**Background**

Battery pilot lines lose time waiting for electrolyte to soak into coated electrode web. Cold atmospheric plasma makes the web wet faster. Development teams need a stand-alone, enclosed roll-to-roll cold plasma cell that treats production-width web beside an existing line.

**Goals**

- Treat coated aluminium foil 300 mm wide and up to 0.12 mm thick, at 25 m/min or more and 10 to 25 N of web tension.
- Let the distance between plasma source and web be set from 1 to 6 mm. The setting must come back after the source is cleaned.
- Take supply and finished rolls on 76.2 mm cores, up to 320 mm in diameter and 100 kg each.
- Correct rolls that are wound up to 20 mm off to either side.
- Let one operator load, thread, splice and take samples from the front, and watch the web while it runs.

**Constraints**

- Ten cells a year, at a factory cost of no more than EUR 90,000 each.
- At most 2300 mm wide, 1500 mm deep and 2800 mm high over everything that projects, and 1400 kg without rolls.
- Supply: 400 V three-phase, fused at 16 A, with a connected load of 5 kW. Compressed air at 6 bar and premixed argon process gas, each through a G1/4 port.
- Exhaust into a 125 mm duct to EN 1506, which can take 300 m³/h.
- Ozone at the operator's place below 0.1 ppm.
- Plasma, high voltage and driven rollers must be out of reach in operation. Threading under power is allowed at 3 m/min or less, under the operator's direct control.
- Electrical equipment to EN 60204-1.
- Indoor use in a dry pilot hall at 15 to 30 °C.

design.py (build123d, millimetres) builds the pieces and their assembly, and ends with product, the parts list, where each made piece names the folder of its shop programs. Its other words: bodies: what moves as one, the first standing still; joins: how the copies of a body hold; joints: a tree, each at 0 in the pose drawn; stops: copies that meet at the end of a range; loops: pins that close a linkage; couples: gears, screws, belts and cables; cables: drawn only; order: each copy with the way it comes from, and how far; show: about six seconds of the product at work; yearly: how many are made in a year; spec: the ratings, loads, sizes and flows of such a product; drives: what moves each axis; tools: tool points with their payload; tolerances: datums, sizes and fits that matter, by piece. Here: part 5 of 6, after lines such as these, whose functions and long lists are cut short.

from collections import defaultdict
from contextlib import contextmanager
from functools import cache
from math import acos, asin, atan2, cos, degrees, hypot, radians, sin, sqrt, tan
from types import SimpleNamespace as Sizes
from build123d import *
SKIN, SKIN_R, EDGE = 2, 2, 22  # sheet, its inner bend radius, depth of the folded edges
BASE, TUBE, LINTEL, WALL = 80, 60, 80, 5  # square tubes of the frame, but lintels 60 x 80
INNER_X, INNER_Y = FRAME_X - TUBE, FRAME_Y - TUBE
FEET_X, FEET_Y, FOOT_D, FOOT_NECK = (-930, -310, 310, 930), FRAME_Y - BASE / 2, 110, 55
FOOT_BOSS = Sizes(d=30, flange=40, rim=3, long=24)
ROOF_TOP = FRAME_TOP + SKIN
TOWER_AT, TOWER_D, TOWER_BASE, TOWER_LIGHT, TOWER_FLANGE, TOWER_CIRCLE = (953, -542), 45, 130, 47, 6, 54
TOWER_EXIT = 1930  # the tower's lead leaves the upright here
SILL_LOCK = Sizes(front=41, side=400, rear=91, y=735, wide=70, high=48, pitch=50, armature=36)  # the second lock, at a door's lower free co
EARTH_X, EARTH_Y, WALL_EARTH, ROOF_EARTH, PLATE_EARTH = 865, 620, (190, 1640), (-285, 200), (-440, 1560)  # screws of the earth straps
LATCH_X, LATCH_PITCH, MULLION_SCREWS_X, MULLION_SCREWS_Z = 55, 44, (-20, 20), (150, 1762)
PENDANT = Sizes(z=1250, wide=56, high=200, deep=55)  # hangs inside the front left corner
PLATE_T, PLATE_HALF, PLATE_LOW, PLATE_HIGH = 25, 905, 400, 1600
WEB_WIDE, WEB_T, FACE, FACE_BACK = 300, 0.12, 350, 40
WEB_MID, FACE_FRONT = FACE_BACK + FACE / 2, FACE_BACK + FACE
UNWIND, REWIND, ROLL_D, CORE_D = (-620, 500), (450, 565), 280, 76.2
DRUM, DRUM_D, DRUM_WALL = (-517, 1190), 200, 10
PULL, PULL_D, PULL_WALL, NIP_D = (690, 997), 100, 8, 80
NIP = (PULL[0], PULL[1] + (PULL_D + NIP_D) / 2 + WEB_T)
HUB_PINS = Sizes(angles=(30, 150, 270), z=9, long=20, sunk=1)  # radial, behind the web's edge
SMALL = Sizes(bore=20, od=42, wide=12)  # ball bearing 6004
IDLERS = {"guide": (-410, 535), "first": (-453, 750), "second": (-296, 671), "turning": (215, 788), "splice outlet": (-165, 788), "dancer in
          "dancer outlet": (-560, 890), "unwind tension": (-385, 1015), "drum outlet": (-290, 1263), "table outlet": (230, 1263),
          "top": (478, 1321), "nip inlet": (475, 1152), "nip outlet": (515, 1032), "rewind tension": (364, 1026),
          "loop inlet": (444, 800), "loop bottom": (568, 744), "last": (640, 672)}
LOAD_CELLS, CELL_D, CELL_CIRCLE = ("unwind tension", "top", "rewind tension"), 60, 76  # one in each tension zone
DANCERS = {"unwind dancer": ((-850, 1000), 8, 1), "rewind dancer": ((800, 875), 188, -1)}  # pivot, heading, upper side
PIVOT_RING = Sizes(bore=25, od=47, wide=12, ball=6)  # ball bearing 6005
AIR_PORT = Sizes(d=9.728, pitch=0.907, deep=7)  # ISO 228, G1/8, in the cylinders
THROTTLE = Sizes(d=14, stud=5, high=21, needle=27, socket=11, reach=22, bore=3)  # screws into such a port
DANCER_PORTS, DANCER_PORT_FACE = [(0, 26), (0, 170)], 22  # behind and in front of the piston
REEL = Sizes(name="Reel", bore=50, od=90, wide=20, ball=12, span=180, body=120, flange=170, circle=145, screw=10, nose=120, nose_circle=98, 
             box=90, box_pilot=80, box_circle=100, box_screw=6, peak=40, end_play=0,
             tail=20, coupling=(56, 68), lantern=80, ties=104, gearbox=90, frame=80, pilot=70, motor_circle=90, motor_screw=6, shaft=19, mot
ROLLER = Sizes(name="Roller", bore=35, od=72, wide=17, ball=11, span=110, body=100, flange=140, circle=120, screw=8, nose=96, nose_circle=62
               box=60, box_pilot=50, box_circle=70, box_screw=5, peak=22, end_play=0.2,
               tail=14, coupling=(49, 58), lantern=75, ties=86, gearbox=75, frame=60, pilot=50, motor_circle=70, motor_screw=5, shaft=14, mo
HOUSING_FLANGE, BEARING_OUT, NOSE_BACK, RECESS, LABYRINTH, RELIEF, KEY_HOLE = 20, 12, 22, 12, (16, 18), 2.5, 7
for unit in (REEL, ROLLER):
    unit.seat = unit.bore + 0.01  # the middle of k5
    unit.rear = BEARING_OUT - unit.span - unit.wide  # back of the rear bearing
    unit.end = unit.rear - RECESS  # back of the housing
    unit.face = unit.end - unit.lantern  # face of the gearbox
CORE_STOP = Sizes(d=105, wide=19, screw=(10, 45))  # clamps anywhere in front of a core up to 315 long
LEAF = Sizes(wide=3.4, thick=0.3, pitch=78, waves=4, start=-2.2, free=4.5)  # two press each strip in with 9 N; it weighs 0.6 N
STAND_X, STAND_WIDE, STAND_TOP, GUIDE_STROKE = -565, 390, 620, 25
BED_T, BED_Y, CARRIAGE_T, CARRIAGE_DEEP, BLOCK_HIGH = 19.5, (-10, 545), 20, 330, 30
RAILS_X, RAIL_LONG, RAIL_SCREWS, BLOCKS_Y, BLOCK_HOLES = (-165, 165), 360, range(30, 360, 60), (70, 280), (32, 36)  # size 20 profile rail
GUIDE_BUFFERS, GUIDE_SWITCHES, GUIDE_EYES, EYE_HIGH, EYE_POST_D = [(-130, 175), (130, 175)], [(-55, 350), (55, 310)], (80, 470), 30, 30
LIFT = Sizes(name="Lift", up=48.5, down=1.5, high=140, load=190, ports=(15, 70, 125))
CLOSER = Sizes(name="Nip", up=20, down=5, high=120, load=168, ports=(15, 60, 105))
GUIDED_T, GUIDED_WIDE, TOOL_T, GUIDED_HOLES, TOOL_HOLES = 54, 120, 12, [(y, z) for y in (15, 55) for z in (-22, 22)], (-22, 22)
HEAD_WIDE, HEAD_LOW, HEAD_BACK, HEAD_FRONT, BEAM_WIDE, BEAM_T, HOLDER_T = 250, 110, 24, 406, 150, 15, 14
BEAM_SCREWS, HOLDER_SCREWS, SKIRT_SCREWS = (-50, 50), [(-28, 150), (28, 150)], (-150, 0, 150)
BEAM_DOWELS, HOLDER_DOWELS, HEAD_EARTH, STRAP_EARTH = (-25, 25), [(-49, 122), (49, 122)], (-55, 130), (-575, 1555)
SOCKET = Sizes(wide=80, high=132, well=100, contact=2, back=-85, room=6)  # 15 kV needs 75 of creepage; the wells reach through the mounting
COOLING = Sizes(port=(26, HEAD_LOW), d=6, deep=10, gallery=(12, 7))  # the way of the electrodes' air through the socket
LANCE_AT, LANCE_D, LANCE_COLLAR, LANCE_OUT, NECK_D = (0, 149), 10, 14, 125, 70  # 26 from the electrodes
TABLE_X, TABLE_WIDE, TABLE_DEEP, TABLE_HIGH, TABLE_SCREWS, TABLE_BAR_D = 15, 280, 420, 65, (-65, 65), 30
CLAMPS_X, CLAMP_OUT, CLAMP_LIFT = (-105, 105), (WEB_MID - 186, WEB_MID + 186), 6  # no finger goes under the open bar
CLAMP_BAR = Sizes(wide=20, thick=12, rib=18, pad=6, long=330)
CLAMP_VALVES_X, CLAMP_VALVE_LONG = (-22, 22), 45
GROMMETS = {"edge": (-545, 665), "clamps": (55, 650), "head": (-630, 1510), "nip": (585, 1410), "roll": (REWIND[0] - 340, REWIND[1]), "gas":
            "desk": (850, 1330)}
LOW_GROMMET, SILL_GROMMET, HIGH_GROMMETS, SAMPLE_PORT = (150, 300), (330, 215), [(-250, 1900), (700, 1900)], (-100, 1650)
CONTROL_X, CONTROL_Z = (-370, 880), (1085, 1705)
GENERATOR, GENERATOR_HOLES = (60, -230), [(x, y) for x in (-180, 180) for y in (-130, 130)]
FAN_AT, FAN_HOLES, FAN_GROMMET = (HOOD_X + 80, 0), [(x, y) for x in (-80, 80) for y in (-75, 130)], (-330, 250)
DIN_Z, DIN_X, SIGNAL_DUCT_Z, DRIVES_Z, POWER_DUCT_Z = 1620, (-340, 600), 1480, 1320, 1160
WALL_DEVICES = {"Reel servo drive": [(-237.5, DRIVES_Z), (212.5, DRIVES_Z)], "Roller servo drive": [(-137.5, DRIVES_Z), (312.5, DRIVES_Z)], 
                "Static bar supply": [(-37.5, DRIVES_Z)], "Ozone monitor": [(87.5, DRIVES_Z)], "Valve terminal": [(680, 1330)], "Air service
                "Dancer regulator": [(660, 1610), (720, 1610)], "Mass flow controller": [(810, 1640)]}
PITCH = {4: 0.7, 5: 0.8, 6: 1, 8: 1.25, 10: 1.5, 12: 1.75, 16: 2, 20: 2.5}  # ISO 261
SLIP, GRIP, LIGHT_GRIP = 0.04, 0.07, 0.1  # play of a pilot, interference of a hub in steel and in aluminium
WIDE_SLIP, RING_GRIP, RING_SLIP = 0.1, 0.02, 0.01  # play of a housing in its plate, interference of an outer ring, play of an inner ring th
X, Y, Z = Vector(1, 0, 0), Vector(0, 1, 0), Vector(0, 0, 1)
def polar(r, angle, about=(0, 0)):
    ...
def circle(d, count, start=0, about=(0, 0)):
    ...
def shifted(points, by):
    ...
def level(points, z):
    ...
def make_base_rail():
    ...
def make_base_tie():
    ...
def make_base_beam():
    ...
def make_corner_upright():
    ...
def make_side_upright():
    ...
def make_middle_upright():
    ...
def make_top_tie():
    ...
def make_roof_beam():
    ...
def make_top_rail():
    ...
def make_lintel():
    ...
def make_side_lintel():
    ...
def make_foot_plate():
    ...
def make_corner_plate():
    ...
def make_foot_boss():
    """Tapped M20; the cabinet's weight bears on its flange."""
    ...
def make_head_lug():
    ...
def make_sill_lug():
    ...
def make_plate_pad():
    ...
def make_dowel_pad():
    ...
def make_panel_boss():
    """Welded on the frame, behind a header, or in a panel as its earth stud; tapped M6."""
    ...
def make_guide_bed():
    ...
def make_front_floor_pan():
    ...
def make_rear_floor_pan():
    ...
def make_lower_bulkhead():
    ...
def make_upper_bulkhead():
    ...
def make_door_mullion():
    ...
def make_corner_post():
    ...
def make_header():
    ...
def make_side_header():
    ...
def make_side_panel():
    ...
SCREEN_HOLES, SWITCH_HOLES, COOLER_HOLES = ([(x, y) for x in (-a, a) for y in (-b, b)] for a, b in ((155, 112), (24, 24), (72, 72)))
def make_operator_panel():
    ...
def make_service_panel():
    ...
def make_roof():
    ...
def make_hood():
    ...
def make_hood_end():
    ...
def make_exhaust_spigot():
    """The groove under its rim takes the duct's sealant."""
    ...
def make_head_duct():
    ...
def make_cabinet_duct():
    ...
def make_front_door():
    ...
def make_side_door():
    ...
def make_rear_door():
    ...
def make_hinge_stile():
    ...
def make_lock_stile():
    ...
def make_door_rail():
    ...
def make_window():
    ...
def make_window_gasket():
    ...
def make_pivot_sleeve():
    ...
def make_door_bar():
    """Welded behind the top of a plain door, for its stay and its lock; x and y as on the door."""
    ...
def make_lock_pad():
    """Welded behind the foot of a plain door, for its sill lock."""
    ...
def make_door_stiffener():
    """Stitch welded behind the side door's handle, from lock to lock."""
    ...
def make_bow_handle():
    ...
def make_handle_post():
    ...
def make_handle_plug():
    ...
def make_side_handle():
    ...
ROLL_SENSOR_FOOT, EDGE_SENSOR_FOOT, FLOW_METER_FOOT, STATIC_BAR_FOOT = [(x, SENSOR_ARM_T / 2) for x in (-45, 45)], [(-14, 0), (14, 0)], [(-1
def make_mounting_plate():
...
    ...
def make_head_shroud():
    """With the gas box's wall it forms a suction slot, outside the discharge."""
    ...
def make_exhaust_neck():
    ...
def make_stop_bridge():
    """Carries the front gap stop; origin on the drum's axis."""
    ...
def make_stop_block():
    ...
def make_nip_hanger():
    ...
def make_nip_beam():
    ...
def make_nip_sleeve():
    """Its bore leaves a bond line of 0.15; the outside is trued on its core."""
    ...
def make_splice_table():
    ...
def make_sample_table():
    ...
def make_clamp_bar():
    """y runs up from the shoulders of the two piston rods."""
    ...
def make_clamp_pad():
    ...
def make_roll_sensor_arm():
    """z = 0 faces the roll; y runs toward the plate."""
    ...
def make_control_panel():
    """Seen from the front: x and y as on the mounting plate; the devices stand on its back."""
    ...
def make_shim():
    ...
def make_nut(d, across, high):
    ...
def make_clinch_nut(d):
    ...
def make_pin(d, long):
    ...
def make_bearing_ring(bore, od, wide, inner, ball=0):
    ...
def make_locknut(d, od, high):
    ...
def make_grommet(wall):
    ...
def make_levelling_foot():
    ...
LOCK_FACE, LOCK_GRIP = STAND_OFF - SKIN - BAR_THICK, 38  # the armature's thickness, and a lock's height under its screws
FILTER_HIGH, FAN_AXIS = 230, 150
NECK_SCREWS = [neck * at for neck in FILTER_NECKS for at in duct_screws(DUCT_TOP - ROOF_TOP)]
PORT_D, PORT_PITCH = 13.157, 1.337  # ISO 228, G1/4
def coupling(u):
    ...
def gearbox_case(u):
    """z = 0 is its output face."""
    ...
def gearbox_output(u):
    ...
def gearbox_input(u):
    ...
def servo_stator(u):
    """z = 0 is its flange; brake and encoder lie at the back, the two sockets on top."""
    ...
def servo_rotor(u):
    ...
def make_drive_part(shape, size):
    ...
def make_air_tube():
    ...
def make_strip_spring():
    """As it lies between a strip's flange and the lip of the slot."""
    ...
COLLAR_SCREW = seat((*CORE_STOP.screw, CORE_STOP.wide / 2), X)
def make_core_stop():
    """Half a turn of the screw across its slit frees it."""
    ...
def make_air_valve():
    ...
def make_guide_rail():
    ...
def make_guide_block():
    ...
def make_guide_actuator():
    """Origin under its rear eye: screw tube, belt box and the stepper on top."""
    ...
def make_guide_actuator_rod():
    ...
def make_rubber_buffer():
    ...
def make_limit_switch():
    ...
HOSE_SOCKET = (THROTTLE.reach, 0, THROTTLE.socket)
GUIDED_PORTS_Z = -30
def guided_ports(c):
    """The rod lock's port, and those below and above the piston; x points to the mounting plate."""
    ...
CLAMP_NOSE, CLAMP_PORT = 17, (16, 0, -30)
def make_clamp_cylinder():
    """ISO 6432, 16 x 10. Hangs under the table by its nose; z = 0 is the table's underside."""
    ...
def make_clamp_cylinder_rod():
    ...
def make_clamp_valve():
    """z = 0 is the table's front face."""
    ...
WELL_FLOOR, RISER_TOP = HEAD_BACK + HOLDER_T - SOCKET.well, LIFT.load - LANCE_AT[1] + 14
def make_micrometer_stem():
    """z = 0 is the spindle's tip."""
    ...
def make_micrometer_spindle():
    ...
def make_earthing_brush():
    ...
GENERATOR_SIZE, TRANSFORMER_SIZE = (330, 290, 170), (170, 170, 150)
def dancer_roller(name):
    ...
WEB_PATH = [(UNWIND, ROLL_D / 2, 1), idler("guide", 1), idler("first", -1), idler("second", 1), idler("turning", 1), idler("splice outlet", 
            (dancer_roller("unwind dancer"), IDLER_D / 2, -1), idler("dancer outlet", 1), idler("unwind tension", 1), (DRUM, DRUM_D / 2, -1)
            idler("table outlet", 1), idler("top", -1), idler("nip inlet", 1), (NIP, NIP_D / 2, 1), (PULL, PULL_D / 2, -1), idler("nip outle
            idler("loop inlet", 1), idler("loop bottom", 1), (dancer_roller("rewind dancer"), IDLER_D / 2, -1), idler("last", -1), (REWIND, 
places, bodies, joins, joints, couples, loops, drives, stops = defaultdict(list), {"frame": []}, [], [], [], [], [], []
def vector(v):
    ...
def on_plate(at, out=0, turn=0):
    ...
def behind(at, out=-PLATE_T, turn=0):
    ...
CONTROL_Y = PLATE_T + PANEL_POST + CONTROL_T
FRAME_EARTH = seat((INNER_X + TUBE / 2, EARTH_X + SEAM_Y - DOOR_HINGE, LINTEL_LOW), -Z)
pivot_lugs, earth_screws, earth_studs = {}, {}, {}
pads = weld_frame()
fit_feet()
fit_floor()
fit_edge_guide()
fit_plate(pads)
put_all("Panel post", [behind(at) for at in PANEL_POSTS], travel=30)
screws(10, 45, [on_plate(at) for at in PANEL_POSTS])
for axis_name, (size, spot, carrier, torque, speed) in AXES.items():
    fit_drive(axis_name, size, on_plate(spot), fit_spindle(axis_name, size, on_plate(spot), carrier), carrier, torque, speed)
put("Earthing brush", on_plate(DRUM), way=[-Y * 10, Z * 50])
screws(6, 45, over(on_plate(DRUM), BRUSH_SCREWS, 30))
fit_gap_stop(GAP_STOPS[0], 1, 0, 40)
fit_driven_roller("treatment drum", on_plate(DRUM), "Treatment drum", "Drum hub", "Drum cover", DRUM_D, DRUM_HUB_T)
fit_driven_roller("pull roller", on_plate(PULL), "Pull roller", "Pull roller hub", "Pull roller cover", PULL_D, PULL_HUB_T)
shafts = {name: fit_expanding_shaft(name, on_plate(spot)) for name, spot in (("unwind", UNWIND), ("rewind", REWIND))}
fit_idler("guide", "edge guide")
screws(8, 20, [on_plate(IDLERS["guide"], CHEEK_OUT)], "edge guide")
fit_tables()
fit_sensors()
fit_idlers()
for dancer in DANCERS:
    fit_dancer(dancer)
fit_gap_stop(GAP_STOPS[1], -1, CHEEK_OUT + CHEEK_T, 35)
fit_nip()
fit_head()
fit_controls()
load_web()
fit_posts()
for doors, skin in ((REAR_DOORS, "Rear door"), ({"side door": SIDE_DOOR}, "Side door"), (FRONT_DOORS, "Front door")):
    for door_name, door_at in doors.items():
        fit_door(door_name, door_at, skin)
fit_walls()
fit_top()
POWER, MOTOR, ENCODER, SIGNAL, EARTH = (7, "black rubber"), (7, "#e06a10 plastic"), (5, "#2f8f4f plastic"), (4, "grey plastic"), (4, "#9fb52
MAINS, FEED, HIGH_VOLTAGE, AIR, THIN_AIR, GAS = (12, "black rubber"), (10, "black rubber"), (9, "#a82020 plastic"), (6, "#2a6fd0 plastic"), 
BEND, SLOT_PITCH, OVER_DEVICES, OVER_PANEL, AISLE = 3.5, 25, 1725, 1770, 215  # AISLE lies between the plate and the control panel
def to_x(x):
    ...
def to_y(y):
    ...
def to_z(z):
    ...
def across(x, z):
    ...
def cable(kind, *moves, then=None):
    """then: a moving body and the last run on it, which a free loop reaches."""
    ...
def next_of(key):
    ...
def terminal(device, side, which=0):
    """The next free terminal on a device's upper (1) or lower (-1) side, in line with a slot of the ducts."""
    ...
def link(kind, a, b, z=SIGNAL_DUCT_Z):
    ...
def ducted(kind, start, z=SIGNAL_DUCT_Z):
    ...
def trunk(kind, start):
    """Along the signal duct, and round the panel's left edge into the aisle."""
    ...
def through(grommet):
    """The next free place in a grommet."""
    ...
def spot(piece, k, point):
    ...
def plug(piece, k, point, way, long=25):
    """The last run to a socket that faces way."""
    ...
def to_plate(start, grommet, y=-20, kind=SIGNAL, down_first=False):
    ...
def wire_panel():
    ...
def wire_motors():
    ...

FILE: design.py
def wire_sensors():
    for k, name in enumerate(LOAD_CELLS):
        x, z = shifted([IDLERS[name]], (0, CELL_D / 2 - 5))[0]
        cable(SIGNAL, *trunk(SIGNAL, terminal("Load cell amplifier", -1, k)), *[to_x(x)] * (x > 0), across(x, z), to_y(PLATE_T))
    for k in range(2):
        end = spot("Angle sensor", k, (0, 0, 16))
        cable(SIGNAL, *trunk(SIGNAL, terminal("PLC", -1)), to_x(end.X), to_z(end.Z), end)
        end = spot("Limit switch", k, (0, 9, 16))
        cable(SIGNAL, *trunk(SIGNAL, terminal("PLC", -1)), to_z(STAND_TOP - 200), to_y(GUIDE_EYES[1] - 40 - 8 * k), to_z(end.Z), to_x(end.X), end)
        for cylinder, size, grommet in (("Lift cylinder", LIFT, "head"), ("Nip cylinder", CLOSER, "nip")):
            before, end = plug(cylinder, 0, (-GUIDED_T / 2 - 5, (16, size.high - 14)[k], 0), -X, 45)
            cable(SIGNAL, *to_plate(terminal("PLC", -1), grommet, end.Y), across(before.X, before.Z), end)
    cable(SIGNAL, *to_plate(terminal("PLC", -1), "edge", down_first=True), *plug("Edge sensor", 0, (-26, 0, 20), -X, 35))
    before, end = plug("Roll sensor", 0, (0, 6, 33), Y)
    cable(SIGNAL, *to_plate(terminal("PLC", -1), "edge", down_first=True), to_z(before.Z), to_x(before.X), end)
    before, end = plug("Roll sensor", 1, (0, 0, 38), Z, 0)
    cable(SIGNAL, *to_plate(terminal("PLC", -1), "roll", end.Y), end)
    for k, grommet in enumerate(("clamps", "gas")):
        cable(SIGNAL, *to_plate(terminal("Static bar supply", 1), grommet), *plug("Static bar", k, (12, 0, 20), X, 35))


def wire_guards():
    for k in range(len(places["Guard lock"])):
        before, end = plug("Guard lock", k, (0, 27, -LOCK_GRIP / 2), Y, 45)
        low_before, low_end = plug("Sill lock", k, (0, 27, SILL_LOCK.high / 2), Y, 45)
        if end.Y > 0:
            cable(SIGNAL, *ducted(SIGNAL, terminal("Safety controller", -1)), to_y(before.Y), to_z(end.Z), before, end)
            cable(SIGNAL, *ducted(SIGNAL, terminal("Safety controller", -1)), to_y(low_before.Y), to_x(low_end.X), low_before, low_end)
        else:
            x, z = through(HIGH_GROMMETS[0])
            cable(SIGNAL, *trunk(SIGNAL, terminal("Safety controller", -1)), to_z(z), to_x(x), to_y(-FACE_FRONT - 24 - 8 * k), to_z(z)(before), before, end)
            x, z = through(SILL_GROMMET)
            cable(SIGNAL, *trunk(SIGNAL, terminal("Safety controller", -1)), to_x(x), to_z(z), to_y(low_before.Y), low_before, low_end)
    before, end = plug("Pendant", 0, (0, -PENDANT.high / 2, PENDANT.deep / 2), -Y, 400)  # a coiled lead that draws out to 3 m
    x, z = through(HIGH_GROMMETS[0])
    cable(SIGNAL, *trunk(SIGNAL, terminal("Safety controller", -1)), to_z(z), to_x(x), to_y(end.Y), to_x(end.X + 50), to_z(before.Z), before, end)


def wire_cabinet():
    for piece, source, back in (("Touch screen", "PLC", (0, -60, -48)), ("Emergency stop button", "Safety controller", (0, 0, -50)), ("Start button", "PLC", (0, 0, -50)),
                                ("Mode switch", "Safety controller", (0, 0, -50))):
        before, end = plug(piece, 0, back, -Z)
        cable(SIGNAL, *to_plate(terminal(source, -1), "desk", end.Y), across(before.X, before.Z), end)
    x, z = through(HIGH_GROMMETS[1])
    cable(SIGNAL, *trunk(SIGNAL, terminal("PLC", -1)), to_x(x), to_z(z), to_y(-INNER_Y - TUBE / 2), across(INNER_X - 40, TOWER_EXIT), to_x(INNER_X + 10), (*TOWER_AT, TOWER_EXIT), to_z(ROOF_TOP + 20))
    before, end = plug("Exhaust fan", 0, (0, 175, FAN_AXIS), Y, FAN_GROMMET[1] - 175)
    cable(POWER, *trunk(POWER, terminal("Breaker", -1, 2)), to_z(OVER_PANEL), (*FAN_GROMMET, OVER_PANEL), to_z(end.Z), before, end)
    end = spot("Cooling fan", 0, (0, 80, -35))
    cable(SIGNAL, *trunk(SIGNAL, terminal("Power supply", -1)), to_x(CONTROL_X[1]), to_z(end.Z + 80), to_z(end.Z + 80)(end), end)
    back = GENERATOR[1] + GENERATOR_SIZE[1] / 2
    x, z = through(LOW_GROMMET)
    cable(POWER, *ducted(POWER, terminal("Mains filter", -1), POWER_DUCT_Z), to_x(WALL_DEVICES["Ozone monitor"][0][0]), to_z(z), to_x(x), to_y(back))
    x, z = through(LOW_GROMMET)
    cable(SIGNAL, *trunk(SIGNAL, terminal("PLC", -1)), to_x(x), to_z(z), to_y(back))
    before, end = plug("Exhaust fan", 0, (-8, 175, FAN_AXIS - 20), Y, FAN_GROMMET[1] - 175)
    cable(SIGNAL, *trunk(SIGNAL, terminal("PLC", -1)), to_z(OVER_PANEL - 20), (FAN_GROMMET[0] - 8, FAN_GROMMET[1], OVER_PANEL - 20), to_z(end.Z), before, end)
    x, z = polar(7.5, 288, LOW_GROMMET)
    cable(SIGNAL, *trunk(SIGNAL, terminal("Safety controller", -1)), to_x(x), to_z(z), to_y(back))
    x, z = polar(6, 200, LOW_GROMMET)
    end = spot("Transformer", 0, (0, -75, TRANSFORMER_SIZE[2]))
    cable(HIGH_VOLTAGE, (x, back, z), to_y(AISLE), to_z(UNWIND[1] + 200), to_x(end.X), to_z(end.Z), end)
    start = spot("Transformer", 0, (TRANSFORMER_SIZE[0] / 2, -72, TRANSFORMER_SIZE[2] - 12))
    before, end = plug("High-voltage contact", 0, (0, HEAD_LOW, SOCKET.back), -Z, 12)
    cable(HIGH_VOLTAGE, start, to_x(end.X), to_z(start.Z - 35), then=("plasma head", before, end))


def bond():
    head = (FRAME_EARTH * Pos(0, 0, 2.5)).position
    cable(EARTH, terminal("Terminal block", 1), to_z(OVER_PANEL - 10), to_y(head.Y + 3), to_x(PLATE_HALF - 30), to_z(head.Z - 70), across(head.X, head.Z - 70), head)
    end = (behind(PLATE_EARTH) * Pos(0, 0, 3)).position
    cable(EARTH, *trunk(EARTH, terminal("Terminal block", -1)), across(end.X, end.Z), end)
    studs = [spot("Transformer", 0, (TRANSFORMER_SIZE[0] / 2, y, 75)) for y in (40, 60)]
    cable(EARTH, *trunk(EARTH, terminal("Terminal block", -1)), to_z(studs[0].Z), to_x(studs[0].X + 65), to_y(studs[0].Y), studs[0])
    x, z = GROMMETS["brush"]
    cable(EARTH, studs[1], to_x(studs[1].X + 45), to_z(z), to_x(x), to_y(-20), spot("Earthing brush", 0, (0, -98, 20)))
    before, end = plug("Head beam", 0, (*HEAD_EARTH, 2.5), Z, 12)
    cable(EARTH, on_plate(STRAP_EARTH, 3).position, to_y(-25), then=("plasma head", before, end))
    for fixed, stud in earth_studs.values():
        cable(EARTH, *((at * Pos(0, 0, z)).position for at, z in ((fixed, 2.5), (fixed, 30), (stud, 30), (stud, 3))))
    for door, (fixed, moving) in earth_screws.items():
        cable(EARTH, *((fixed * Pos(0, 0, z)).position for z in (2.5, 110)), then=(door, *((moving * Pos(0, 0, z)).position for z in (12, 2.5))))


def pipe_air_and_gas():
    inlet = terminal("Air service unit", -1)
    cable(AIR, spot("Wall union", 0, (0, 0, -16)), to_x(CONTROL_X[1] + 20), to_y(inlet.Y), to_x(inlet.X), inlet)
    cable(AIR, spot("Air service unit", 0, (30, 0, 30)), spot("Valve terminal", 0, (-45, 0, 30)))
    for k, name in enumerate(DANCERS):
        link(AIR, terminal("Air service unit", 1) + Y * 8, terminal("Dancer regulator", -1, k) + Y * 8, SIGNAL_DUCT_Z + 30 + 8 * k)
        before, end = plug("Dancer throttle", k, HOSE_SOCKET, X, 15)
        cable(AIR, terminal("Dancer regulator", 1, k), to_z(OVER_PANEL + 20), to_y(AISLE - 12), to_x(end.X + (-40, 45)[k]), to_z(end.Z + 160), then=(name + " cylinder", before, end))

    def valve():
        k = next_of("valves")
        return spot("Valve terminal", 0, (36 - 9 * k, -30, 65)), to_y(CONTROL_Y + 100), to_z(OVER_PANEL), to_y(AISLE - 25 - 7 * k)

    for cylinder, size, grommet in (("Lift cylinder", LIFT, "head"), ("Nip cylinder", CLOSER, "nip")):
        (before, end), (x, z) = plug(cylinder, 0, (-GUIDED_T / 2 - 14, size.ports[0], GUIDED_PORTS_Z), -X, 30), through(GROMMETS[grommet])
        cable(THIN_AIR, *valve(), to_x(x), to_z(z), to_y(end.Y), across(before.X, before.Z), end)
        for port in guided_ports(size)[1:]:
            end, (x, z) = spot(cylinder, 0, (port * Pos(HOSE_SOCKET)).position), through(GROMMETS[grommet])
            cable(THIN_AIR, *valve(), to_x(x), to_z(z), to_y(end.Y + 30), across(end.X, end.Z), end)
    before, end = plug("High-voltage contact", 0, (*COOLING.port, SOCKET.back), -Z, 12)
    cable(AIR, *valve(), to_x(end.X), to_z(end.Z + 150), then=("plasma head", before, end))
    for k in range(2):
        inlet, rear, front = (spot("Clamp valve", k, port) for port in ((0, 5, -CLAMP_VALVE_LONG), (0, -5, -CLAMP_VALVE_LONG), (0, -10, CLAMP_OUT[1] - TABLE_DEEP)))
        x, z = through(GROMMETS["clamps"])
        cable(THIN_AIR, terminal("Air service unit", -1), to_z(CONTROL_Z[0] - 15 - 7 * k), to_y(AISLE - 40), to_x(x), to_z(z), to_y(-20), across(inlet.X, z + 50), to_z(inlet.Z), inlet)
        for n, start in enumerate((rear, front)):
            before, end = plug("Clamp cylinder", 2 * k + n, CLAMP_PORT, -Z, 60)
            cable(THIN_AIR, start, *[to_y(end.Y)] * (start is rear), to_z(before.Z), before, end)
    end = spot("Sample port", 0, (0, 0, -16))
    cable(GAS, *trunk(GAS, terminal("Ozone monitor", 1)), to_z(end.Z), to_x(end.X), end)
    end = spot("Mass flow controller", 0, (-35, 0, 35))
    cable(GAS, spot("Wall union", 1, (0, 0, -16)), to_x(INNER_X + 10), to_y(AISLE + 60), to_z(end.Z), to_y(end.Y), end)
    x, z = through(GROMMETS["gas"])
    before, end = plug("Flow meters", 0, (100, -60, 24), X, 50)
    cable(GAS, terminal("Mass flow controller", 1), to_z(OVER_PANEL + 35), to_y(AISLE), to_x(x), to_z(z), to_y(end.Y), across(before.X, before.Z), end)
    before, end = plug("Gas lance", 0, (0, LIFT.load - LANCE_AT[1] + 14, LANCE_OUT - WEB_MID), Y, 30)
    cable(GAS, spot("Flow meters", 0, (-85, 70, 21)), to_z(PLATE_HIGH + 30), to_y(end.Y), to_x(end.X - 30), to_z(PLATE_HIGH - 30), then=("plasma head", before, end))


wire_panel()
wire_motors()
wire_sensors()
wire_guards()
wire_cabinet()
bond()
pipe_air_and_gas()

# ---------------------------------------------------------------- materials and bought parts
FRAME_PAINT, DARK, WHITE, GREY, ANODISED = "#55585a paint", "#3f4142 paint", "#f1f1ee paint", "#a6a6a3 paint", "anodised aluminium"
MADE = {
    ("mild steel S235", FRAME_PAINT): ["Base rail", "Base tie", "Base beam", "Corner upright", "Side upright", "Middle upright", "Top tie", "Roof beam", "Top rail", "Lintel", "Side lintel",
                                       "Foot plate", "Corner plate", "Foot boss", "Head lug", "Sill lug", "Plate pad", "Dowel pad", "Panel boss", "Door mullion"],
    ("mild steel S235", GREY): ["Pivot sleeve", "Door bar", "Lock pad", "Door stiffener"],
    ("steel DC01", DARK): ["Corner post", "Header", "Side header"],
    ("steel DC01", WHITE): ["Side panel", "Side door", "Operator panel", "Service panel", "Roof"],
    ("steel DC01", GREY): ["Front door", "Rear door"],
    ("steel DC01", FRAME_PAINT): ["Front floor pan", "Rear floor pan", "Lower bulkhead", "Upper bulkhead"],
    ("mild steel S235", "zinc steel"): ["Control panel"],
    ("mild steel S235", "nickel steel"): ["Guide bed"],
    ("stainless steel 304", "#dcdcd9 paint"): ["Hood", "Hood end"],
    ("stainless steel 304", "stainless steel"): ["Exhaust spigot", "Head duct", "Cabinet duct", "Guard hook", "Cell guard hook", "Guard cheek", "Stop bridge", "Sensor bracket",
                                                 "Head shroud", "Gas box", "Splice table", "Sample table", "Dancer shaft"],
    ("stainless steel 304", DARK): ["Bow handle", "Handle post", "Handle plug"],
    ("aluminium 6061-T6", "#606264 anodised aluminium"): ["Mounting plate", "Stand plate"],
    ("aluminium 6063-T6", ANODISED): ["Hinge stile", "Lock stile", "Door rail"],
    ("aluminium 6061-T6", "#5a5c5e paint"): ["Side handle"],
    ("aluminium 6061-T6", ANODISED): ["Reel lantern", "Roller lantern", "Shaft nose", "Treatment drum", "Drum hub", "Drum cover", "Pull roller cover", "Idler tube", "Idler foot",
                                      "Axle cap", "Guard rod", "Cell guard rod", "Panel post", "Dancer housing", "Dancer arm", "Dancer lever", "Lever spacer", "Cylinder post", "Guide carriage", "Stand gusset",
                                      "Short eye post", "Long eye post", "Cylinder bracket", "Head beam", "Head end plate", "Head back plate", "Electrode holder", "Exhaust neck", "Stop block",
                                      "Nip hanger", "Nip beam", "Clamp bar", "Roll sensor arm"],
    ("steel C45", "nickel steel"): ["Reel housing", "Roller housing", "Reel spindle", "Roller spindle", "Bearing spacer", "Expanding shaft", "Pull roller hub", "Idler axle", "Short axle", "Tie bar", "Table bar"],
    ("structural steel S355", "chrome"): ["Pull roller"],
    ("PC", "#3c3d3b clear"): ["Window"],
    ("rubber EPDM", "black rubber"): ["Nip sleeve", "Clamp pad"],
    ("foam", "black rubber"): ["Window gasket"],  # closed-cell EPDM
    ("acetal (POM)", "black plastic"): ["Gripping strip"],
}
pieces = {name: {"folder": name.lower().replace(" ", "_"), "material": material, "finish": finish} for (material, finish), names in MADE.items() for name in names}


def thread(d, start, end, male=False, pitch=None):
    return {"male": male, "d": d, "pitch": pitch or PITCH[d], "from": list(start), "to": list(end)}


def tapped(d, points, z0, z1):
    return [thread(d, (x, y, z0), (x, y, z1)) for x, y in points]


def air_threads(ports, deep=AIR_PORT.deep, male=False):
    return [thread(AIR_PORT.d, vector(at.position), vector((at * Pos(0, 0, -deep)).position), male, AIR_PORT.pitch) for at in ports]


def buy(name, sold_as, grams, finish="steel", threads=(), material="steel", **more):
    pieces[name] = {"bought": sold_as, "grams": grams, "finish": finish, "material": material, **({"threads": list(threads)} if threads else {}), **more}


pieces["Foot boss"]["threads"] = tapped(20, [(0, 0)], 0, FOOT_BOSS.long)
pieces["Clamp bar"]["threads"] = [thread(6, (out - WEB_MID, 0, 0), (out - WEB_MID, CLAMP_BAR.thick, 0)) for out in CLAMP_OUT]
for name in places:
    if name.startswith(("Cap screw", "Button screw")):
        pieces[name] = {"bought": {"Cap": "ISO4762 ", "Button": "ISO7380 "}[name.split()[0]] + name.split()[2].rstrip(",")}
pieces.update({name: {"bought": standard} for name, standard in {
    "Nut M5": "ISO4032 M5", "Rod nut": "ISO4035 M6", "Nut M6": "ISO4032 M6", "Foot nut": "ISO4035 M20", "Clinch nut M5": "CLINCH M5", "Clinch nut M6": "CLINCH M6", "Dowel 10x40": "ISO2338 10x40",
    "Dowel 8x28": "ISO2338 8x28", "Dowel 6x20": "ISO2338 6x20", "Idler bearing inner ring": "BEARING 6004", "Idler bearing outer ring": "BEARING 6004", "Sensor magnet": "MAGNET 8x3"}.items()})
for d, fine in ((10, 1), (12, 1), (16, 1.5), (18, 1), (22, 1.5), (25, 1.5)):
    buy(f"Thin nut M{d}", f"panel nut M{d} x {fine}", d / 2.5, threads=[thread(d, (0, 0, 0), (0, 0, 6), pitch=fine)])
for long in (20, 36, 60):
    buy(f"Spring pin 5x{long}", f"spring pin ISO 8752 5 x {long}", long / 10)
for d, long, stud, stud_long in ((8, 20, 6, 11), (10, 16, 8, 13)):
    buy(f"Shoulder screw {d}x{long}, thread lock", f"shoulder screw ISO 7379 {d} x {long}, M{stud}", 20, threads=[thread(stud, (0, 0, 0), (0, 0, -stud_long), True)])
buy("Grooved pin 10x32", "half-length grooved pin ISO 8745 10 x 32", 20)
buy("Pivot pin", "clevis pin with small head DIN 1434 10 x 40", 28)
buy("Shim", "slotted laminated shim 35 x 35 x 2, in leaves of 0.05", 14, "stainless steel")
for name, grams in (("Stay rail", 330), ("Stay arm", 170), ("Stay bracket", 80)):
    buy(name, "door stay with slide rail and end buffer, arm 200", grams, "stainless steel")
buy("Levelling foot", "levelling foot 110, stem M20, 25 kN", 1100, "zinc steel", [thread(20, (0, 0, FOOT_NECK), (0, 0, 135), True)])
buy("Pivot bush", "polymer flanged plain bearing 10 x 12 x 20", 2, "grey plastic", material="acetal (POM)")
buy("Plate grommet", "rubber grommet 32, for a wall of 25", 12, "black rubber", material="rubber EPDM")
buy("Sheet grommet", "rubber grommet 32, for a wall of 2", 5, "black rubber", material="rubber EPDM")
buy("Tube grommet", "rubber grommet 32, for a wall of 5", 6, "black rubber", material="rubber EPDM")
buy("Guard lock", "magnetic guard lock 24 V, 1000 N, 30 N without power, two safety outputs", 900, "#b3261e plastic")
buy("Lock armature", "coded armature for a magnetic guard lock", 200)
buy("Sill lock", "compact magnetic guard lock 24 V, 500 N, two safety outputs", 550, "#b3261e plastic")
buy("Sill armature", "coded armature for a compact magnetic guard lock", 120)
buy("Pendant", "hand pendant 24 V with emergency stop button, three-position enabling switch, two jog keys and holding magnet", 450, "#e0b400 plastic", material="PC-ABS V0")
for name, grams in (("Latch case", 70), ("Latch cam", 40)):
    buy(name, "quarter-turn latch with square key", grams, "chrome", tapped(5, [(0, k * LATCH_PITCH / 2) for k in (-1, 1)], -SKIN, -SKIN - 10) * (name == "Latch case"))
TOWER_THREADS = {"Tower base": [thread(6, (0, 0, TOWER_BASE), (0, 0, TOWER_BASE - 14))],
                 "Tower cap": [thread(6, (0, 0, -3 * TOWER_LIGHT + 3), (0, 0, -3 * TOWER_LIGHT - 12), True)]}
for name, finish in (("Tower base", "#e4e4e4 plastic"), ("Green light", "#2f9e2f plastic"), ("Yellow light", "#e3d324 plastic"), ("Red light", "#b5302a plastic"), ("Tower cap", "#cfcfcf plastic")):
    buy(name, "LED signal tower 24 V 3 W, three modules", 50, finish, TOWER_THREADS.get(name, ()), "PC")
buy("Ozone filter", "dust filter and ozone catalyst box, 250 m3/h", 7000, "stainless steel", [thread(5, vector((at * Pos(0, 0, -2)).position), vector((at * Pos(0, 0, -7.5)).position)) for at in NECK_SCREWS])
buy("Exhaust fan", "centrifugal fan 230 V 180 W, 250 m3/h, with flow switch", 6500, "grey paint")
buy("Touch screen", "touch screen 12 inch, 24 V 15 W", 2200, "black plastic", tapped(5, SCREEN_HOLES, -SKIN, -SKIN - 10), "PC-ABS V0")
for name, sold_as, finish in (("Emergency stop button", "emergency stop button 22 mm, two channels, 24 V", "red plastic"), ("Start button", "push button 22 mm, 24 V", "green plastic"),
                              ("Mode switch", "key switch 22 mm, run and set-up, two channels, 24 V", "black plastic")):
    buy(name, sold_as, 60, finish, [thread(22, (0, 0, 0), (0, 0, -20), True, 1.5)], "PA6-GF30 V0")
buy("Main switch", "lockable main switch, three poles, 400 V 25 A", 300, "red plastic", tapped(5, SWITCH_HOLES, -SKIN, -SKIN - 12), "PA6-GF30 V0")
buy("Cooling fan", "filter fan with guard, 24 V 12 W", 700, "black plastic", tapped(5, COOLER_HOLES, -SKIN, -SKIN - 12), "PA6-GF30 V0")
buy("Cable gland", "cable gland M25", 25, "grey plastic", [thread(25, (0, 0, 0), (0, 0, -16), True, 1.5)], "PA6")
for name in ("Wall union", "Sample port"):
    buy(name, "bulkhead union, G1/4 to push-in tube", 45, "stainless steel", [thread(PORT_D, (0, 0, 16), (0, 0, 4), pitch=PORT_PITCH), thread(16, (0, 0, 0), (0, 0, -16), True, 1.5)])
for u, bearing_name, servo, weights in ((REEL, "sealed angular contact ball bearing 7210-2RZ, 50 x 90 x 20", "servo motor 750 W 230 V, 2.39 N m, absolute encoder, brake 3.2 N m", (230, 2200, 2700, 120)),
                                        (ROLLER, "sealed ball bearing 6207-2RS, 35 x 72 x 17", "servo motor 400 W 230 V, 1.27 N m, absolute encoder", (140, 900, 1000, 70))):
    for part in ("inner", "outer"):
        buy(f"{u.name} bearing {part} ring", bearing_name, weights[0])
    buy(f"{u.name} locknut", f"self-locking bearing locknut KMK, M{u.thread} x 1.5", weights[3], threads=[thread(u.thread, (0, 0, 0), (0, 0, -u.nut[1]), pitch=1.5)])
    buy(f"{u.name} coupling", f"bellows coupling {30 if u is REEL else 15} N m with clamp hubs, bores {u.tail}", 2 * weights[0], "aluminium")
    gearbox = f"planetary gearbox, square flange {u.box}, one stage, {u.ratio}:1, clamp hub for the motor shaft"
    buy(f"{u.name} gearbox", gearbox, weights[1], "black paint", tapped(u.motor_screw, circle(u.motor_circle, 4, 45), -u.gearbox, 14 - u.gearbox))
    buy(f"{u.name} gearbox output", gearbox, weights[1] / 4)
    buy(f"{u.name} gearbox input", gearbox, weights[1] / 10)
    buy(f"{u.name} servo stator", servo, weights[2], "black paint")
    buy(f"{u.name} servo rotor", servo, weights[2] / 3)
for part in ("inner", "outer"):
    buy(f"Dancer bearing {part} ring", "shielded ball bearing 6005-2Z, 25 x 47 x 12", 40)
buy("Air tube", "flat rubber air tube for expanding shafts, sealed ends, one nipple, 3 thick when empty, 6 bar", 20, "black rubber", material="rubber EPDM")
buy("Strip spring", f"linear wave spring {LEAF.wide} x {LEAF.thick} x {LEAF.waves * LEAF.pitch}, free height {LEAF.free}", 2.4, "stainless steel", material="stainless spring steel 301", flexible=True)
buy("Core stop", "one-piece steel clamp collar 75 x 105 x 19", 600, "stainless steel", [thread(8, *(vector((COLLAR_SCREW * Pos(0, 0, -CORE_STOP.screw[0] - deep)).position) for deep in (1, 19)))])
buy("Air valve", "push inflation valve M10 with bonded seal", 20, "stainless steel", [thread(10, (0, 0, 0), (0, 0, -10), True)])
buy("Electrode roll", "roll of electrode web on a 76 mm core", 45000, "aluminium", material="aluminium", prop=True)
buy("Web", "electrode web, coated aluminium foil 300 x 0.12", 600, "#4a4a4a paint", material="aluminium", prop=True, flexible=True)
buy("Guide rail", "profile rail size 20 with two blocks", 800)
buy("Guide block", "profile rail size 20 with two blocks", 300, threads=tapped(5, [(i * BLOCK_HOLES[0] / 2, k * BLOCK_HOLES[1] / 2) for i in (-1, 1) for k in (-1, 1)], BLOCK_HIGH, BLOCK_HIGH - 7))
for name, grams in (("Guide actuator", 3200), ("Guide actuator rod", 600)):
    buy(name, "web guide actuator 500 N: ball screw 16 x 5, belt 2:1, stepper 24 V 3 A with encoder", grams, "black paint" if grams > 1000 else "chrome")
buy("Rubber buffer", "rubber buffer 24 x 60 on a steel sleeve of 14", 70, "black rubber", material="rubber EPDM")
buy("Dancer buffer", "rubber buffer 40 x 60 on a steel sleeve of 22", 200, "black rubber", material="rubber EPDM")
buy("Limit switch", "inductive limit switch 24 V, range 5 mm on all metals", 30, "#e0b400 plastic", material="PA6")
for name, grams in (("Dancer cylinder", 330), ("Dancer cylinder rod", 200)):
    buy(name, "low-friction air cylinder ISO 6432, bore 25, stroke 100, 6 bar, with rod eye", grams, "stainless steel", air_threads(level(DANCER_PORTS, DANCER_PORT_FACE)) * (name == "Dancer cylinder"))
for name, sold_as in (("Dancer throttle", "screw-in throttle G1/8 for tube 6, both ways, lockable needle"), ("Vent throttle", "screw-in throttle G1/8 with silencer, lockable needle"),
                      ("Flow control", "screw-in one-way flow control G1/8 for tube 4, meter-out, lockable needle")):
    buy(name, sold_as, 22, "nickel steel", air_threads([Location()], THROTTLE.stud, True), "brass")
buy("Angle sensor", "contactless angle sensor (magnetic encoder) 24 V", 40, "black plastic", material="PA6")
buy("Load cell", "flange load cell 200 N for a cantilevered roller", 900, "stainless steel")
for c, sold_as, grams in ((LIFT, "guided air cylinder, bore 40, stroke 50, 6 bar, rod lock, two position switches", 2300), (CLOSER, "guided air cylinder, bore 32, stroke 25, 6 bar, rod lock, adjustable stop, two position switches", 1700)):
    buy(f"{c.name} cylinder", sold_as, grams, "aluminium", [thread(8, (GUIDED_T / 2, y, z), (GUIDED_T / 2 - 16, y, z)) for y, z in GUIDED_HOLES] + air_threads(guided_ports(c)[1:]))
    buy(f"{c.name} cylinder rod", sold_as, grams / 2, "chrome", [thread(8, (0, 0, z), (0, TOOL_T, z)) for z in TOOL_HOLES])
clamp_cylinder = "air cylinder ISO 6432, bore 16, stroke 10, 6 bar, air pulls, spring pushes"
buy("Clamp cylinder", clamp_cylinder, 110, "stainless steel", [thread(16, (0, 0, 0), (0, 0, CLAMP_NOSE), True, 1.5)])
buy("Clamp cylinder rod", clamp_cylinder, 25, "chrome", [thread(6, (0, 0, 0), (0, 0, 16), True)])
buy("Clamp valve", "3/2 toggle valve, detented, for a panel hole of 12, two outlets", 60, "aluminium", [thread(12, (0, 0, 0), (0, 0, 9), True, 1)], "aluminium")
buy("Electrode", "ground alumina barrier electrode 16 x 466, air-cooled, buried core 300 long, plug-in tail", 290, "#f0ece0 plastic", material="ceramic")
buy("Gas lance", "porous gas lance 10 with bulkhead riser M10 x 1", 150, "stainless steel", [thread(LANCE_D, (0, RISER_TOP, LANCE_OUT - WEB_MID), (0, RISER_TOP - 20, LANCE_OUT - WEB_MID), True, 1)])
buy("High-voltage contact", "ceramic socket 20 kV for three plug-in electrodes, wells 100 deep, threaded inserts, potted lead, air port", 1100, "#f0ece0 plastic",
    tapped(6, HOLDER_SCREWS, HEAD_BACK, HEAD_BACK + HOLDER_T), "ceramic")
buy("Box spacer", "spacer sleeve 10 x 5.3 x 18", 8, "stainless steel")
micrometer = "micrometer head 0 to 25, stem 12 for a clamp nut, spindle 8, with lock"
buy("Micrometer stem", micrometer, 80, "chrome", [thread(12, (0, 0, -16), (0, 0, -24), True, 1)])
buy("Micrometer spindle", micrometer, 90, "chrome")
buy("Earthing brush", "sprung carbon earthing brush in its holder", 120, "black plastic")
buy("Edge sensor", "ultrasonic web edge sensor 24 V", 200, "#1f4e8c plastic", tapped(6, EDGE_SENSOR_FOOT, 0, 16), "aluminium")
buy("Roll sensor", "ultrasonic distance sensor M18, 24 V", 60, "stainless steel", [thread(18, (0, 0, 0), (0, 0, -33), True, 1)])
buy("Static bar", "static eliminator bar 350, 24 V", 350, "#d8d8d8 plastic", tapped(8, STATIC_BAR_FOOT, 0, 18), "aluminium")
buy("Flow meters", "gas panel with three flow meters and needle valves", 1300, "aluminium", material="aluminium")
buy("Plasma generator", "plasma generator 230 V 2 kW, 20 to 40 kHz", 14000, "#c9c9c4 paint")
buy("Transformer", "high-voltage transformer 15 kV 2 kW", 12000, "#c9c9c4 paint")
buy("DIN rail", "mounting rail IEC 60715 35 x 7.5", 330, "zinc steel")
buy("Cable duct", "slotted cable duct 60 x 100", 600, "grey plastic", material="PVC")
for name, sold_as, grams in (("PLC", "motion PLC 24 V with inputs and outputs", 600), ("Load cell amplifier", "load cell amplifier 24 V", 150), ("Stepper driver", "stepper driver 24 V 4 A, safe torque off", 300),
                             ("Safety controller", "safety controller 24 V, 16 two-channel inputs", 400), ("Power supply", "power supply 230 V to 24 V 20 A, eight fused outputs", 1400), ("Contactor", "safety contactor 400 V 25 A, coil 24 V", 500),
                             ("Breaker", "circuit breaker 400 V 16 A, three poles", 380), ("Terminal block", "terminal block 400 V 32 A with earth stud", 250),
                             ("Reel servo drive", "servo drive 230 V 750 W, 13 A peak, safe torque off, safely limited speed, brake output", 1500), ("Roller servo drive", "servo drive 230 V 400 W, 9 A peak, safe torque off, safely limited speed", 1000),
                             ("Mains filter", "mains filter 400 V 16 A", 1200), ("Static bar supply", "supply for two static bars, 24 V", 600), ("Ozone monitor", "ozone monitor 24 V with sample pump", 400),
                             ("Valve terminal", "valve terminal 24 V, five valves with regulator plates", 1100), ("Air service unit", "air filter and regulator G1/4 with hand valve, branch block, safe dump valve 24 V and pressure switch", 800),
                             ("Dancer regulator", "precision pressure regulator 24 V", 300), ("Mass flow controller", "mass flow controller 24 V with shut-off valve, 50 l/min", 900),
                             ("End clamp", "snap-on end clamp for a mounting rail", 15)):
    buy(name, sold_as, grams, "#2b2d30 plastic" if "drive" in name else "#b9bcc0 plastic", material="PC-ABS V0")

tolerances = {"together": [["Mounting plate", "Cylinder bracket"], ["Mounting plate", "Dowel pad"], ["Treatment drum", "Drum hub"], ["Pull roller", "Pull roller hub"],
                           ["Head beam", "Head end plate"], ["Head beam", "Head back plate"], ["Head end plate", "Electrode holder"]]}
for u in (REEL, ROLLER):
    seats = (BEARING_OUT - u.wide / 2, u.rear + u.wide / 2)
    tolerances[f"{u.name} spindle"] = {"general": "ISO 2768-mK", "datums": [[u.nose / 2 - 3, 0, FACE_BACK], [u.seat / 2, 0, seats[0]]],
                                       "features": [{"at": [u.seat / 2, 0, z], "size": "js5", "position": 0.02, "ra": 0.4} for z in seats]}
    tolerances[f"{u.name} housing"] = {"features": [{"at": [u.od / 2, 0, z], "size": "H7"} for z in seats]}
for shell, hub, d, grip in (("Treatment drum", "Drum hub", DRUM_SEAT, LIGHT_GRIP), ("Pull roller", "Pull roller hub", PULL_SEAT, GRIP)):
    tolerances[shell] = {"features": [{"at": [d / 2, 0, HUB_PINS.z], "size": "JS7"}]}
    tolerances[hub] = {"features": [{"at": [(d + grip) / 2, 0, HUB_PINS.z], "size": "js7"}]}
tolerances["Idler tube"] = {"features": [{"at": [(SMALL.od - RING_GRIP) / 2, 0, SMALL.wide / 2], "size": "JS7"}, {"at": [SMALL.od / 2, 0, FACE - SMALL.wide / 2], "size": "H7"}]}
tolerances["Dancer shaft"] = {"features": [{"at": [(PIVOT_RING.bore - RING_SLIP) / 2, 0, 0], "size": "h7"}]}


def running(mm):
    """Every roller's turn for so much web."""
    names = {at: name + " idler" for name, at in IDLERS.items()} | {dancer_roller(name): name + " roller" for name in DANCERS}
    names |= {UNWIND: "unwind", REWIND: "rewind", DRUM: "treatment drum", PULL: "pull roller", NIP: "nip roller"}
    return {names[at]: round(sense * degrees(mm / r)) for at, r, sense in WEB_PATH}


if __name__ == "__main__":
    assembly = Compound(children=[
        *[at * make_base_rail() for at in places["Base rail"]],  # Base rail
        *[at * make_base_tie() for at in places["Base tie"]],  # Base tie
        *[at * make_base_beam() for at in places["Base beam"]],  # Base beam
        *[at * make_foot_plate() for at in places["Foot plate"]],  # Foot plate
        *[at * make_corner_plate() for at in places["Corner plate"]],  # Corner plate
        *[at * make_foot_boss() for at in places["Foot boss"]],  # Foot boss
        *[at * make_sill_lug() for at in places["Sill lug"]],  # Sill lug
        *[at * make_plate_pad() for at in places["Plate pad"]],  # Plate pad
        *[at * make_corner_upright() for at in places["Corner upright"]],  # Corner upright
        *[at * make_side_upright() for at in places["Side upright"]],  # Side upright
        *[at * make_middle_upright() for at in places["Middle upright"]],  # Middle upright
        *[at * make_lintel() for at in places["Lintel"]],  # Lintel
        *[at * make_top_rail() for at in places["Top rail"]],  # Top rail
        *[at * make_side_lintel() for at in places["Side lintel"]],  # Side lintel
        *[at * make_top_tie() for at in places["Top tie"]],  # Top tie
        *[at * make_roof_beam() for at in places["Roof beam"]],  # Roof beam
        *[at * make_dowel_pad() for at in places["Dowel pad"]],  # Dowel pad
        *[at * make_head_lug() for at in places["Head lug"]],  # Head lug
        *[at * make_panel_boss() for at in places["Panel boss"]],  # Panel boss
        *[at * make_front_floor_pan() for at in places["Front floor pan"]],  # Front floor pan
        *[at * make_rear_floor_pan() for at in places["Rear floor pan"]],  # Rear floor pan
        *[at * make_guide_bed() for at in places["Guide bed"]],  # Guide bed
        *[at * make_guide_carriage() for at in places["Guide carriage"]],  # Guide carriage
        *[at * make_stand_plate() for at in places["Stand plate"]],  # Stand plate
        *[at * make_stand_gusset() for at in places["Stand gusset"]],  # Stand gusset
        *[at * make_short_eye_post() for at in places["Short eye post"]],  # Short eye post
        *[at * make_long_eye_post() for at in places["Long eye post"]],  # Long eye post
        *[at * make_mounting_plate() for at in places["Mounting plate"]],  # Mounting plate
        *[at * make_lower_bulkhead() for at in places["Lower bulkhead"]],  # Lower bulkhead
        *[at * make_upper_bulkhead() for at in places["Upper bulkhead"]],  # Upper bulkhead
        *[at * make_panel_post() for at in places["Panel post"]],  # Panel post
        *[at * make_roller_spindle() for at in places["Roller spindle"]],  # Roller spindle
        *[at * make_bearing_spacer() for at in places["Bearing spacer"]],  # Bearing spacer
        *[at * make_roller_housing() for at in places["Roller housing"]],  # Roller housing
        *[at * make_roller_lantern() for at in places["Roller lantern"]],  # Roller lantern
        *[at * make_reel_spindle() for at in places["Reel spindle"]],  # Reel spindle
        *[at * make_reel_housing() for at in places["Reel housing"]],  # Reel housing
        *[at * make_reel_lantern() for at in places["Reel lantern"]],  # Reel lantern
        *[at * make_stop_block() for at in places["Stop block"]],  # Stop block
        *[at * make_treatment_drum() for at in places["Treatment drum"]],  # Treatment drum
        *[at * make_drum_hub() for at in places["Drum hub"]],  # Drum hub
        *[at * make_drum_cover() for at in places["Drum cover"]],  # Drum cover
        *[at * make_pull_roller() for at in places["Pull roller"]],  # Pull roller
        *[at * make_pull_roller_hub() for at in places["Pull roller hub"]],  # Pull roller hub
        *[at * make_pull_roller_cover() for at in places["Pull roller cover"]],  # Pull roller cover
        *[at * make_expanding_shaft() for at in places["Expanding shaft"]],  # Expanding shaft
        *[at * make_gripping_strip() for at in places["Gripping strip"]],  # Gripping strip
        *[at * make_shaft_nose() for at in places["Shaft nose"]],  # Shaft nose
        *[at * make_idler_axle() for at in places["Idler axle"]],  # Idler axle
        *[at * make_idler_tube() for at in places["Idler tube"]],  # Idler tube
        *[at * make_axle_cap() for at in places["Axle cap"]],  # Axle cap
        *[at * make_idler_foot() for at in places["Idler foot"]],  # Idler foot
        *[at * make_splice_table() for at in places["Splice table"]],  # Splice table
        *[at * make_table_bar() for at in places["Table bar"]],  # Table bar
        *[at * make_clamp_bar() for at in places["Clamp bar"]],  # Clamp bar
        *[at * make_clamp_pad() for at in places["Clamp pad"]],  # Clamp pad
        *[at * make_sample_table() for at in places["Sample table"]],  # Sample table
        *[at * make_roll_sensor_arm() for at in places["Roll sensor arm"]],  # Roll sensor arm
        *[at * make_guard_rod() for at in places["Guard rod"]],  # Guard rod
        *[at * make_guard_hook() for at in places["Guard hook"]],  # Guard hook
        *[at * make_cell_guard_rod() for at in places["Cell guard rod"]],  # Cell guard rod
        *[at * make_cell_guard_hook() for at in places["Cell guard hook"]],  # Cell guard hook
        *[at * make_guard_cheek() for at in places["Guard cheek"]],  # Guard cheek
        *[at * make_tie_bar() for at in places["Tie bar"]],  # Tie bar
        *[at * make_stop_bridge() for at in places["Stop bridge"]],  # Stop bridge
        *[at * make_dancer_housing() for at in places["Dancer housing"]],  # Dancer housing
        *[at * make_dancer_shaft() for at in places["Dancer shaft"]],  # Dancer shaft
        *[at * make_dancer_arm() for at in places["Dancer arm"]],  # Dancer arm
        *[at * make_short_axle() for at in places["Short axle"]],  # Short axle
        *[at * make_lever_spacer() for at in places["Lever spacer"]],  # Lever spacer
        *[at * make_dancer_lever() for at in places["Dancer lever"]],  # Dancer lever
        *[at * make_cylinder_post() for at in places["Cylinder post"]],  # Cylinder post
        *[at * make_sensor_bracket() for at in places["Sensor bracket"]],  # Sensor bracket
        *[at * make_cylinder_bracket() for at in places["Cylinder bracket"]],  # Cylinder bracket
        *[at * make_nip_beam() for at in places["Nip beam"]],  # Nip beam
        *[at * make_nip_hanger() for at in places["Nip hanger"]],  # Nip hanger
        *[at * make_nip_sleeve() for at in places["Nip sleeve"]],  # Nip sleeve
        *[at * make_head_beam() for at in places["Head beam"]],  # Head beam
        *[at * make_exhaust_neck() for at in places["Exhaust neck"]],  # Exhaust neck
        *[at * make_head_end_plate() for at in places["Head end plate"]],  # Head end plate
        *[at * make_head_back_plate() for at in places["Head back plate"]],  # Head back plate
        *[at * make_gas_box() for at in places["Gas box"]],  # Gas box
        *[at * make_electrode_holder() for at in places["Electrode holder"]],  # Electrode holder
        *[at * make_head_shroud() for at in places["Head shroud"]],  # Head shroud
        *[at * make_control_panel() for at in places["Control panel"]],  # Control panel
        *[at * make_core_stop() for at in places["Core stop"]],  # Core stop
        *[at * make_corner_post() for at in places["Corner post"]],  # Corner post
        *[at * make_door_mullion() for at in places["Door mullion"]],  # Door mullion
        *[at * make_rear_door() for at in places["Rear door"]],  # Rear door
        *[at * make_pivot_sleeve() for at in places["Pivot sleeve"]],  # Pivot sleeve
        *[at * make_door_bar() for at in places["Door bar"]],  # Door bar
        *[at * make_lock_pad() for at in places["Lock pad"]],  # Lock pad
        *[at * make_door_stiffener() for at in places["Door stiffener"]],  # Door stiffener
        *[at * make_hinge_stile() for at in places["Hinge stile"]],  # Hinge stile
        *[at * make_side_door() for at in places["Side door"]],  # Side door
        *[at * make_side_handle() for at in places["Side handle"]],  # Side handle
        *[at * make_front_door() for at in places["Front door"]],  # Front door
        *[at * make_window_gasket() for at in places["Window gasket"]],  # Window gasket
        *[at * make_window() for at in places["Window"]],  # Window
        *[at * make_lock_stile() for at in places["Lock stile"]],  # Lock stile
        *[at * make_door_rail() for at in places["Door rail"]],  # Door rail
        *[at * make_bow_handle() for at in places["Bow handle"]],  # Bow handle
        *[at * make_handle_post() for at in places["Handle post"]],  # Handle post
        *[at * make_handle_plug() for at in places["Handle plug"]],  # Handle plug
        *[at * make_side_panel() for at in places["Side panel"]],  # Side panel
        *[at * make_service_panel() for at in places["Service panel"]],  # Service panel
        *[at * make_operator_panel() for at in places["Operator panel"]],  # Operator panel
        *[at * make_header() for at in places["Header"]],  # Header
        *[at * make_side_header() for at in places["Side header"]],  # Side header
        *[at * make_roof() for at in places["Roof"]],  # Roof
        *[at * make_head_duct() for at in places["Head duct"]],  # Head duct
        *[at * make_cabinet_duct() for at in places["Cabinet duct"]],  # Cabinet duct
        *[at * make_hood() for at in places["Hood"]],  # Hood
        *[at * make_hood_end() for at in places["Hood end"]],  # Hood end
        *[at * make_exhaust_spigot() for at in places["Exhaust spigot"]],  # Exhaust spigot
        *[at * make_grommet(WALL) for at in places["Tube grommet"]],  # Tube grommet
        *[at * make_levelling_foot() for at in places["Levelling foot"]],  # Levelling foot
        *[at * make_nut(20, 30, 10) for at in places["Foot nut"]],  # Foot nut
        *[at * make_clinch_nut(6) for at in places["Clinch nut M6"]],  # Clinch nut M6
        *[at * make_shim() for at in places["Shim"]],  # Shim
        *[at * make_guide_rail() for at in places["Guide rail"]],  # Guide rail
        *[at * make_guide_block() for at in places["Guide block"]],  # Guide block
        *[at * make_limit_switch() for at in places["Limit switch"]],  # Limit switch
        *[at * make_rubber_buffer() for at in places["Rubber buffer"]],  # Rubber buffer
        *[at * make_guide_actuator() for at in places["Guide actuator"]],  # Guide actuator
        *[at * make_guide_actuator_rod() for at in places["Guide actuator rod"]],  # Guide actuator rod
        *[at * make_grommet(PLATE_T) for at in places["Plate grommet"]],  # Plate grommet
        *[at * make_grommet(SKIN) for at in places["Sheet grommet"]],  # Sheet grommet
        *[at * make_pin(10, 40) for at in places["Dowel 10x40"]],  # Dowel 10x40
        *[at * make_bearing_ring(ROLLER.bore, ROLLER.od, ROLLER.wide, True, ROLLER.ball) for at in places["Roller bearing inner ring"]],  # Roller bearing inner ring
        *[at * make_bearing_ring(ROLLER.bore, ROLLER.od, ROLLER.wide, False, ROLLER.ball) for at in places["Roller bearing outer ring"]],  # Roller bearing outer ring
        *[at * make_locknut(ROLLER.thread, *ROLLER.nut) for at in places["Roller locknut"]],  # Roller locknut
        *[at * make_drive_part(coupling, "Roller") for at in places["Roller coupling"]],  # Roller coupling
        *[at * make_drive_part(gearbox_case, "Roller") for at in places["Roller gearbox"]],  # Roller gearbox
        *[at * make_drive_part(gearbox_output, "Roller") for at in places["Roller gearbox output"]],  # Roller gearbox output
        *[at * make_drive_part(gearbox_input, "Roller") for at in places["Roller gearbox input"]],  # Roller gearbox input
        *[at * make_drive_part(servo_stator, "Roller") for at in places["Roller servo stator"]],  # Roller servo stator
        *[at * make_drive_part(servo_rotor, "Roller") for at in places["Roller servo rotor"]],  # Roller servo rotor
        *[at * make_bearing_ring(REEL.bore, REEL.od, REEL.wide, True, REEL.ball) for at in places["Reel bearing inner ring"]],  # Reel bearing inner ring
        *[at * make_bearing_ring(REEL.bore, REEL.od, REEL.wide, False, REEL.ball) for at in places["Reel bearing outer ring"]],  # Reel bearing outer ring
        *[at * make_locknut(REEL.thread, *REEL.nut) for at in places["Reel locknut"]],  # Reel locknut
        *[at * make_drive_part(coupling, "Reel") for at in places["Reel coupling"]],  # Reel coupling
        *[at * make_drive_part(gearbox_case, "Reel") for at in places["Reel gearbox"]],  # Reel gearbox
        *[at * make_drive_part(gearbox_output, "Reel") for at in places["Reel gearbox output"]],  # Reel gearbox output
        *[at * make_drive_part(gearbox_input, "Reel") for at in places["Reel gearbox input"]],  # Reel gearbox input
        *[at * make_drive_part(servo_stator, "Reel") for at in places["Reel servo stator"]],  # Reel servo stator
        *[at * make_drive_part(servo_rotor, "Reel") for at in places["Reel servo rotor"]],  # Reel servo rotor
        *[at * make_earthing_brush() for at in places["Earthing brush"]],  # Earthing brush
        *[at * make_micrometer_stem() for at in places["Micrometer stem"]],  # Micrometer stem
        *[at * make_micrometer_spindle() for at in places["Micrometer spindle"]],  # Micrometer spindle

        *[at * make_nut(12, 16, 6) for at in places["Thin nut M12"]],  # Thin nut M12
        *[at * make_air_tube() for at in places["Air tube"]],  # Air tube
        *[at * make_strip_spring() for at in places["Strip spring"]],  # Strip spring
        *[at * make_air_valve() for at in places["Air valve"]],  # Air valve
        *[at * make_bearing_ring(SMALL.bore, SMALL.od, SMALL.wide, True) for at in places["Idler bearing inner ring"]],  # Idler bearing inner ring
        *[at * make_bearing_ring(SMALL.bore, SMALL.od, SMALL.wide, False) for at in places["Idler bearing outer ring"]],  # Idler bearing outer ring
        *[at * make_bearing_ring(PIVOT_RING.bore, PIVOT_RING.od, PIVOT_RING.wide, True, PIVOT_RING.ball) for at in places["Dancer bearing inner ring"]],  # Dancer bearing inner ring
        *[at * make_bearing_ring(PIVOT_RING.bore, PIVOT_RING.od, PIVOT_RING.wide, False, PIVOT_RING.ball) for at in places["Dancer bearing outer ring"]],  # Dancer bearing outer ring
        *[at * make_clamp_cylinder() for at in places["Clamp cylinder"]],  # Clamp cylinder
        *[at * make_clamp_cylinder_rod() for at in places["Clamp cylinder rod"]],  # Clamp cylinder rod
        *[at * make_clamp_valve() for at in places["Clamp valve"]],  # Clamp valve
        *[at * make_nut(16, 22, 6) for at in places["Thin nut M16"]],  # Thin nut M16
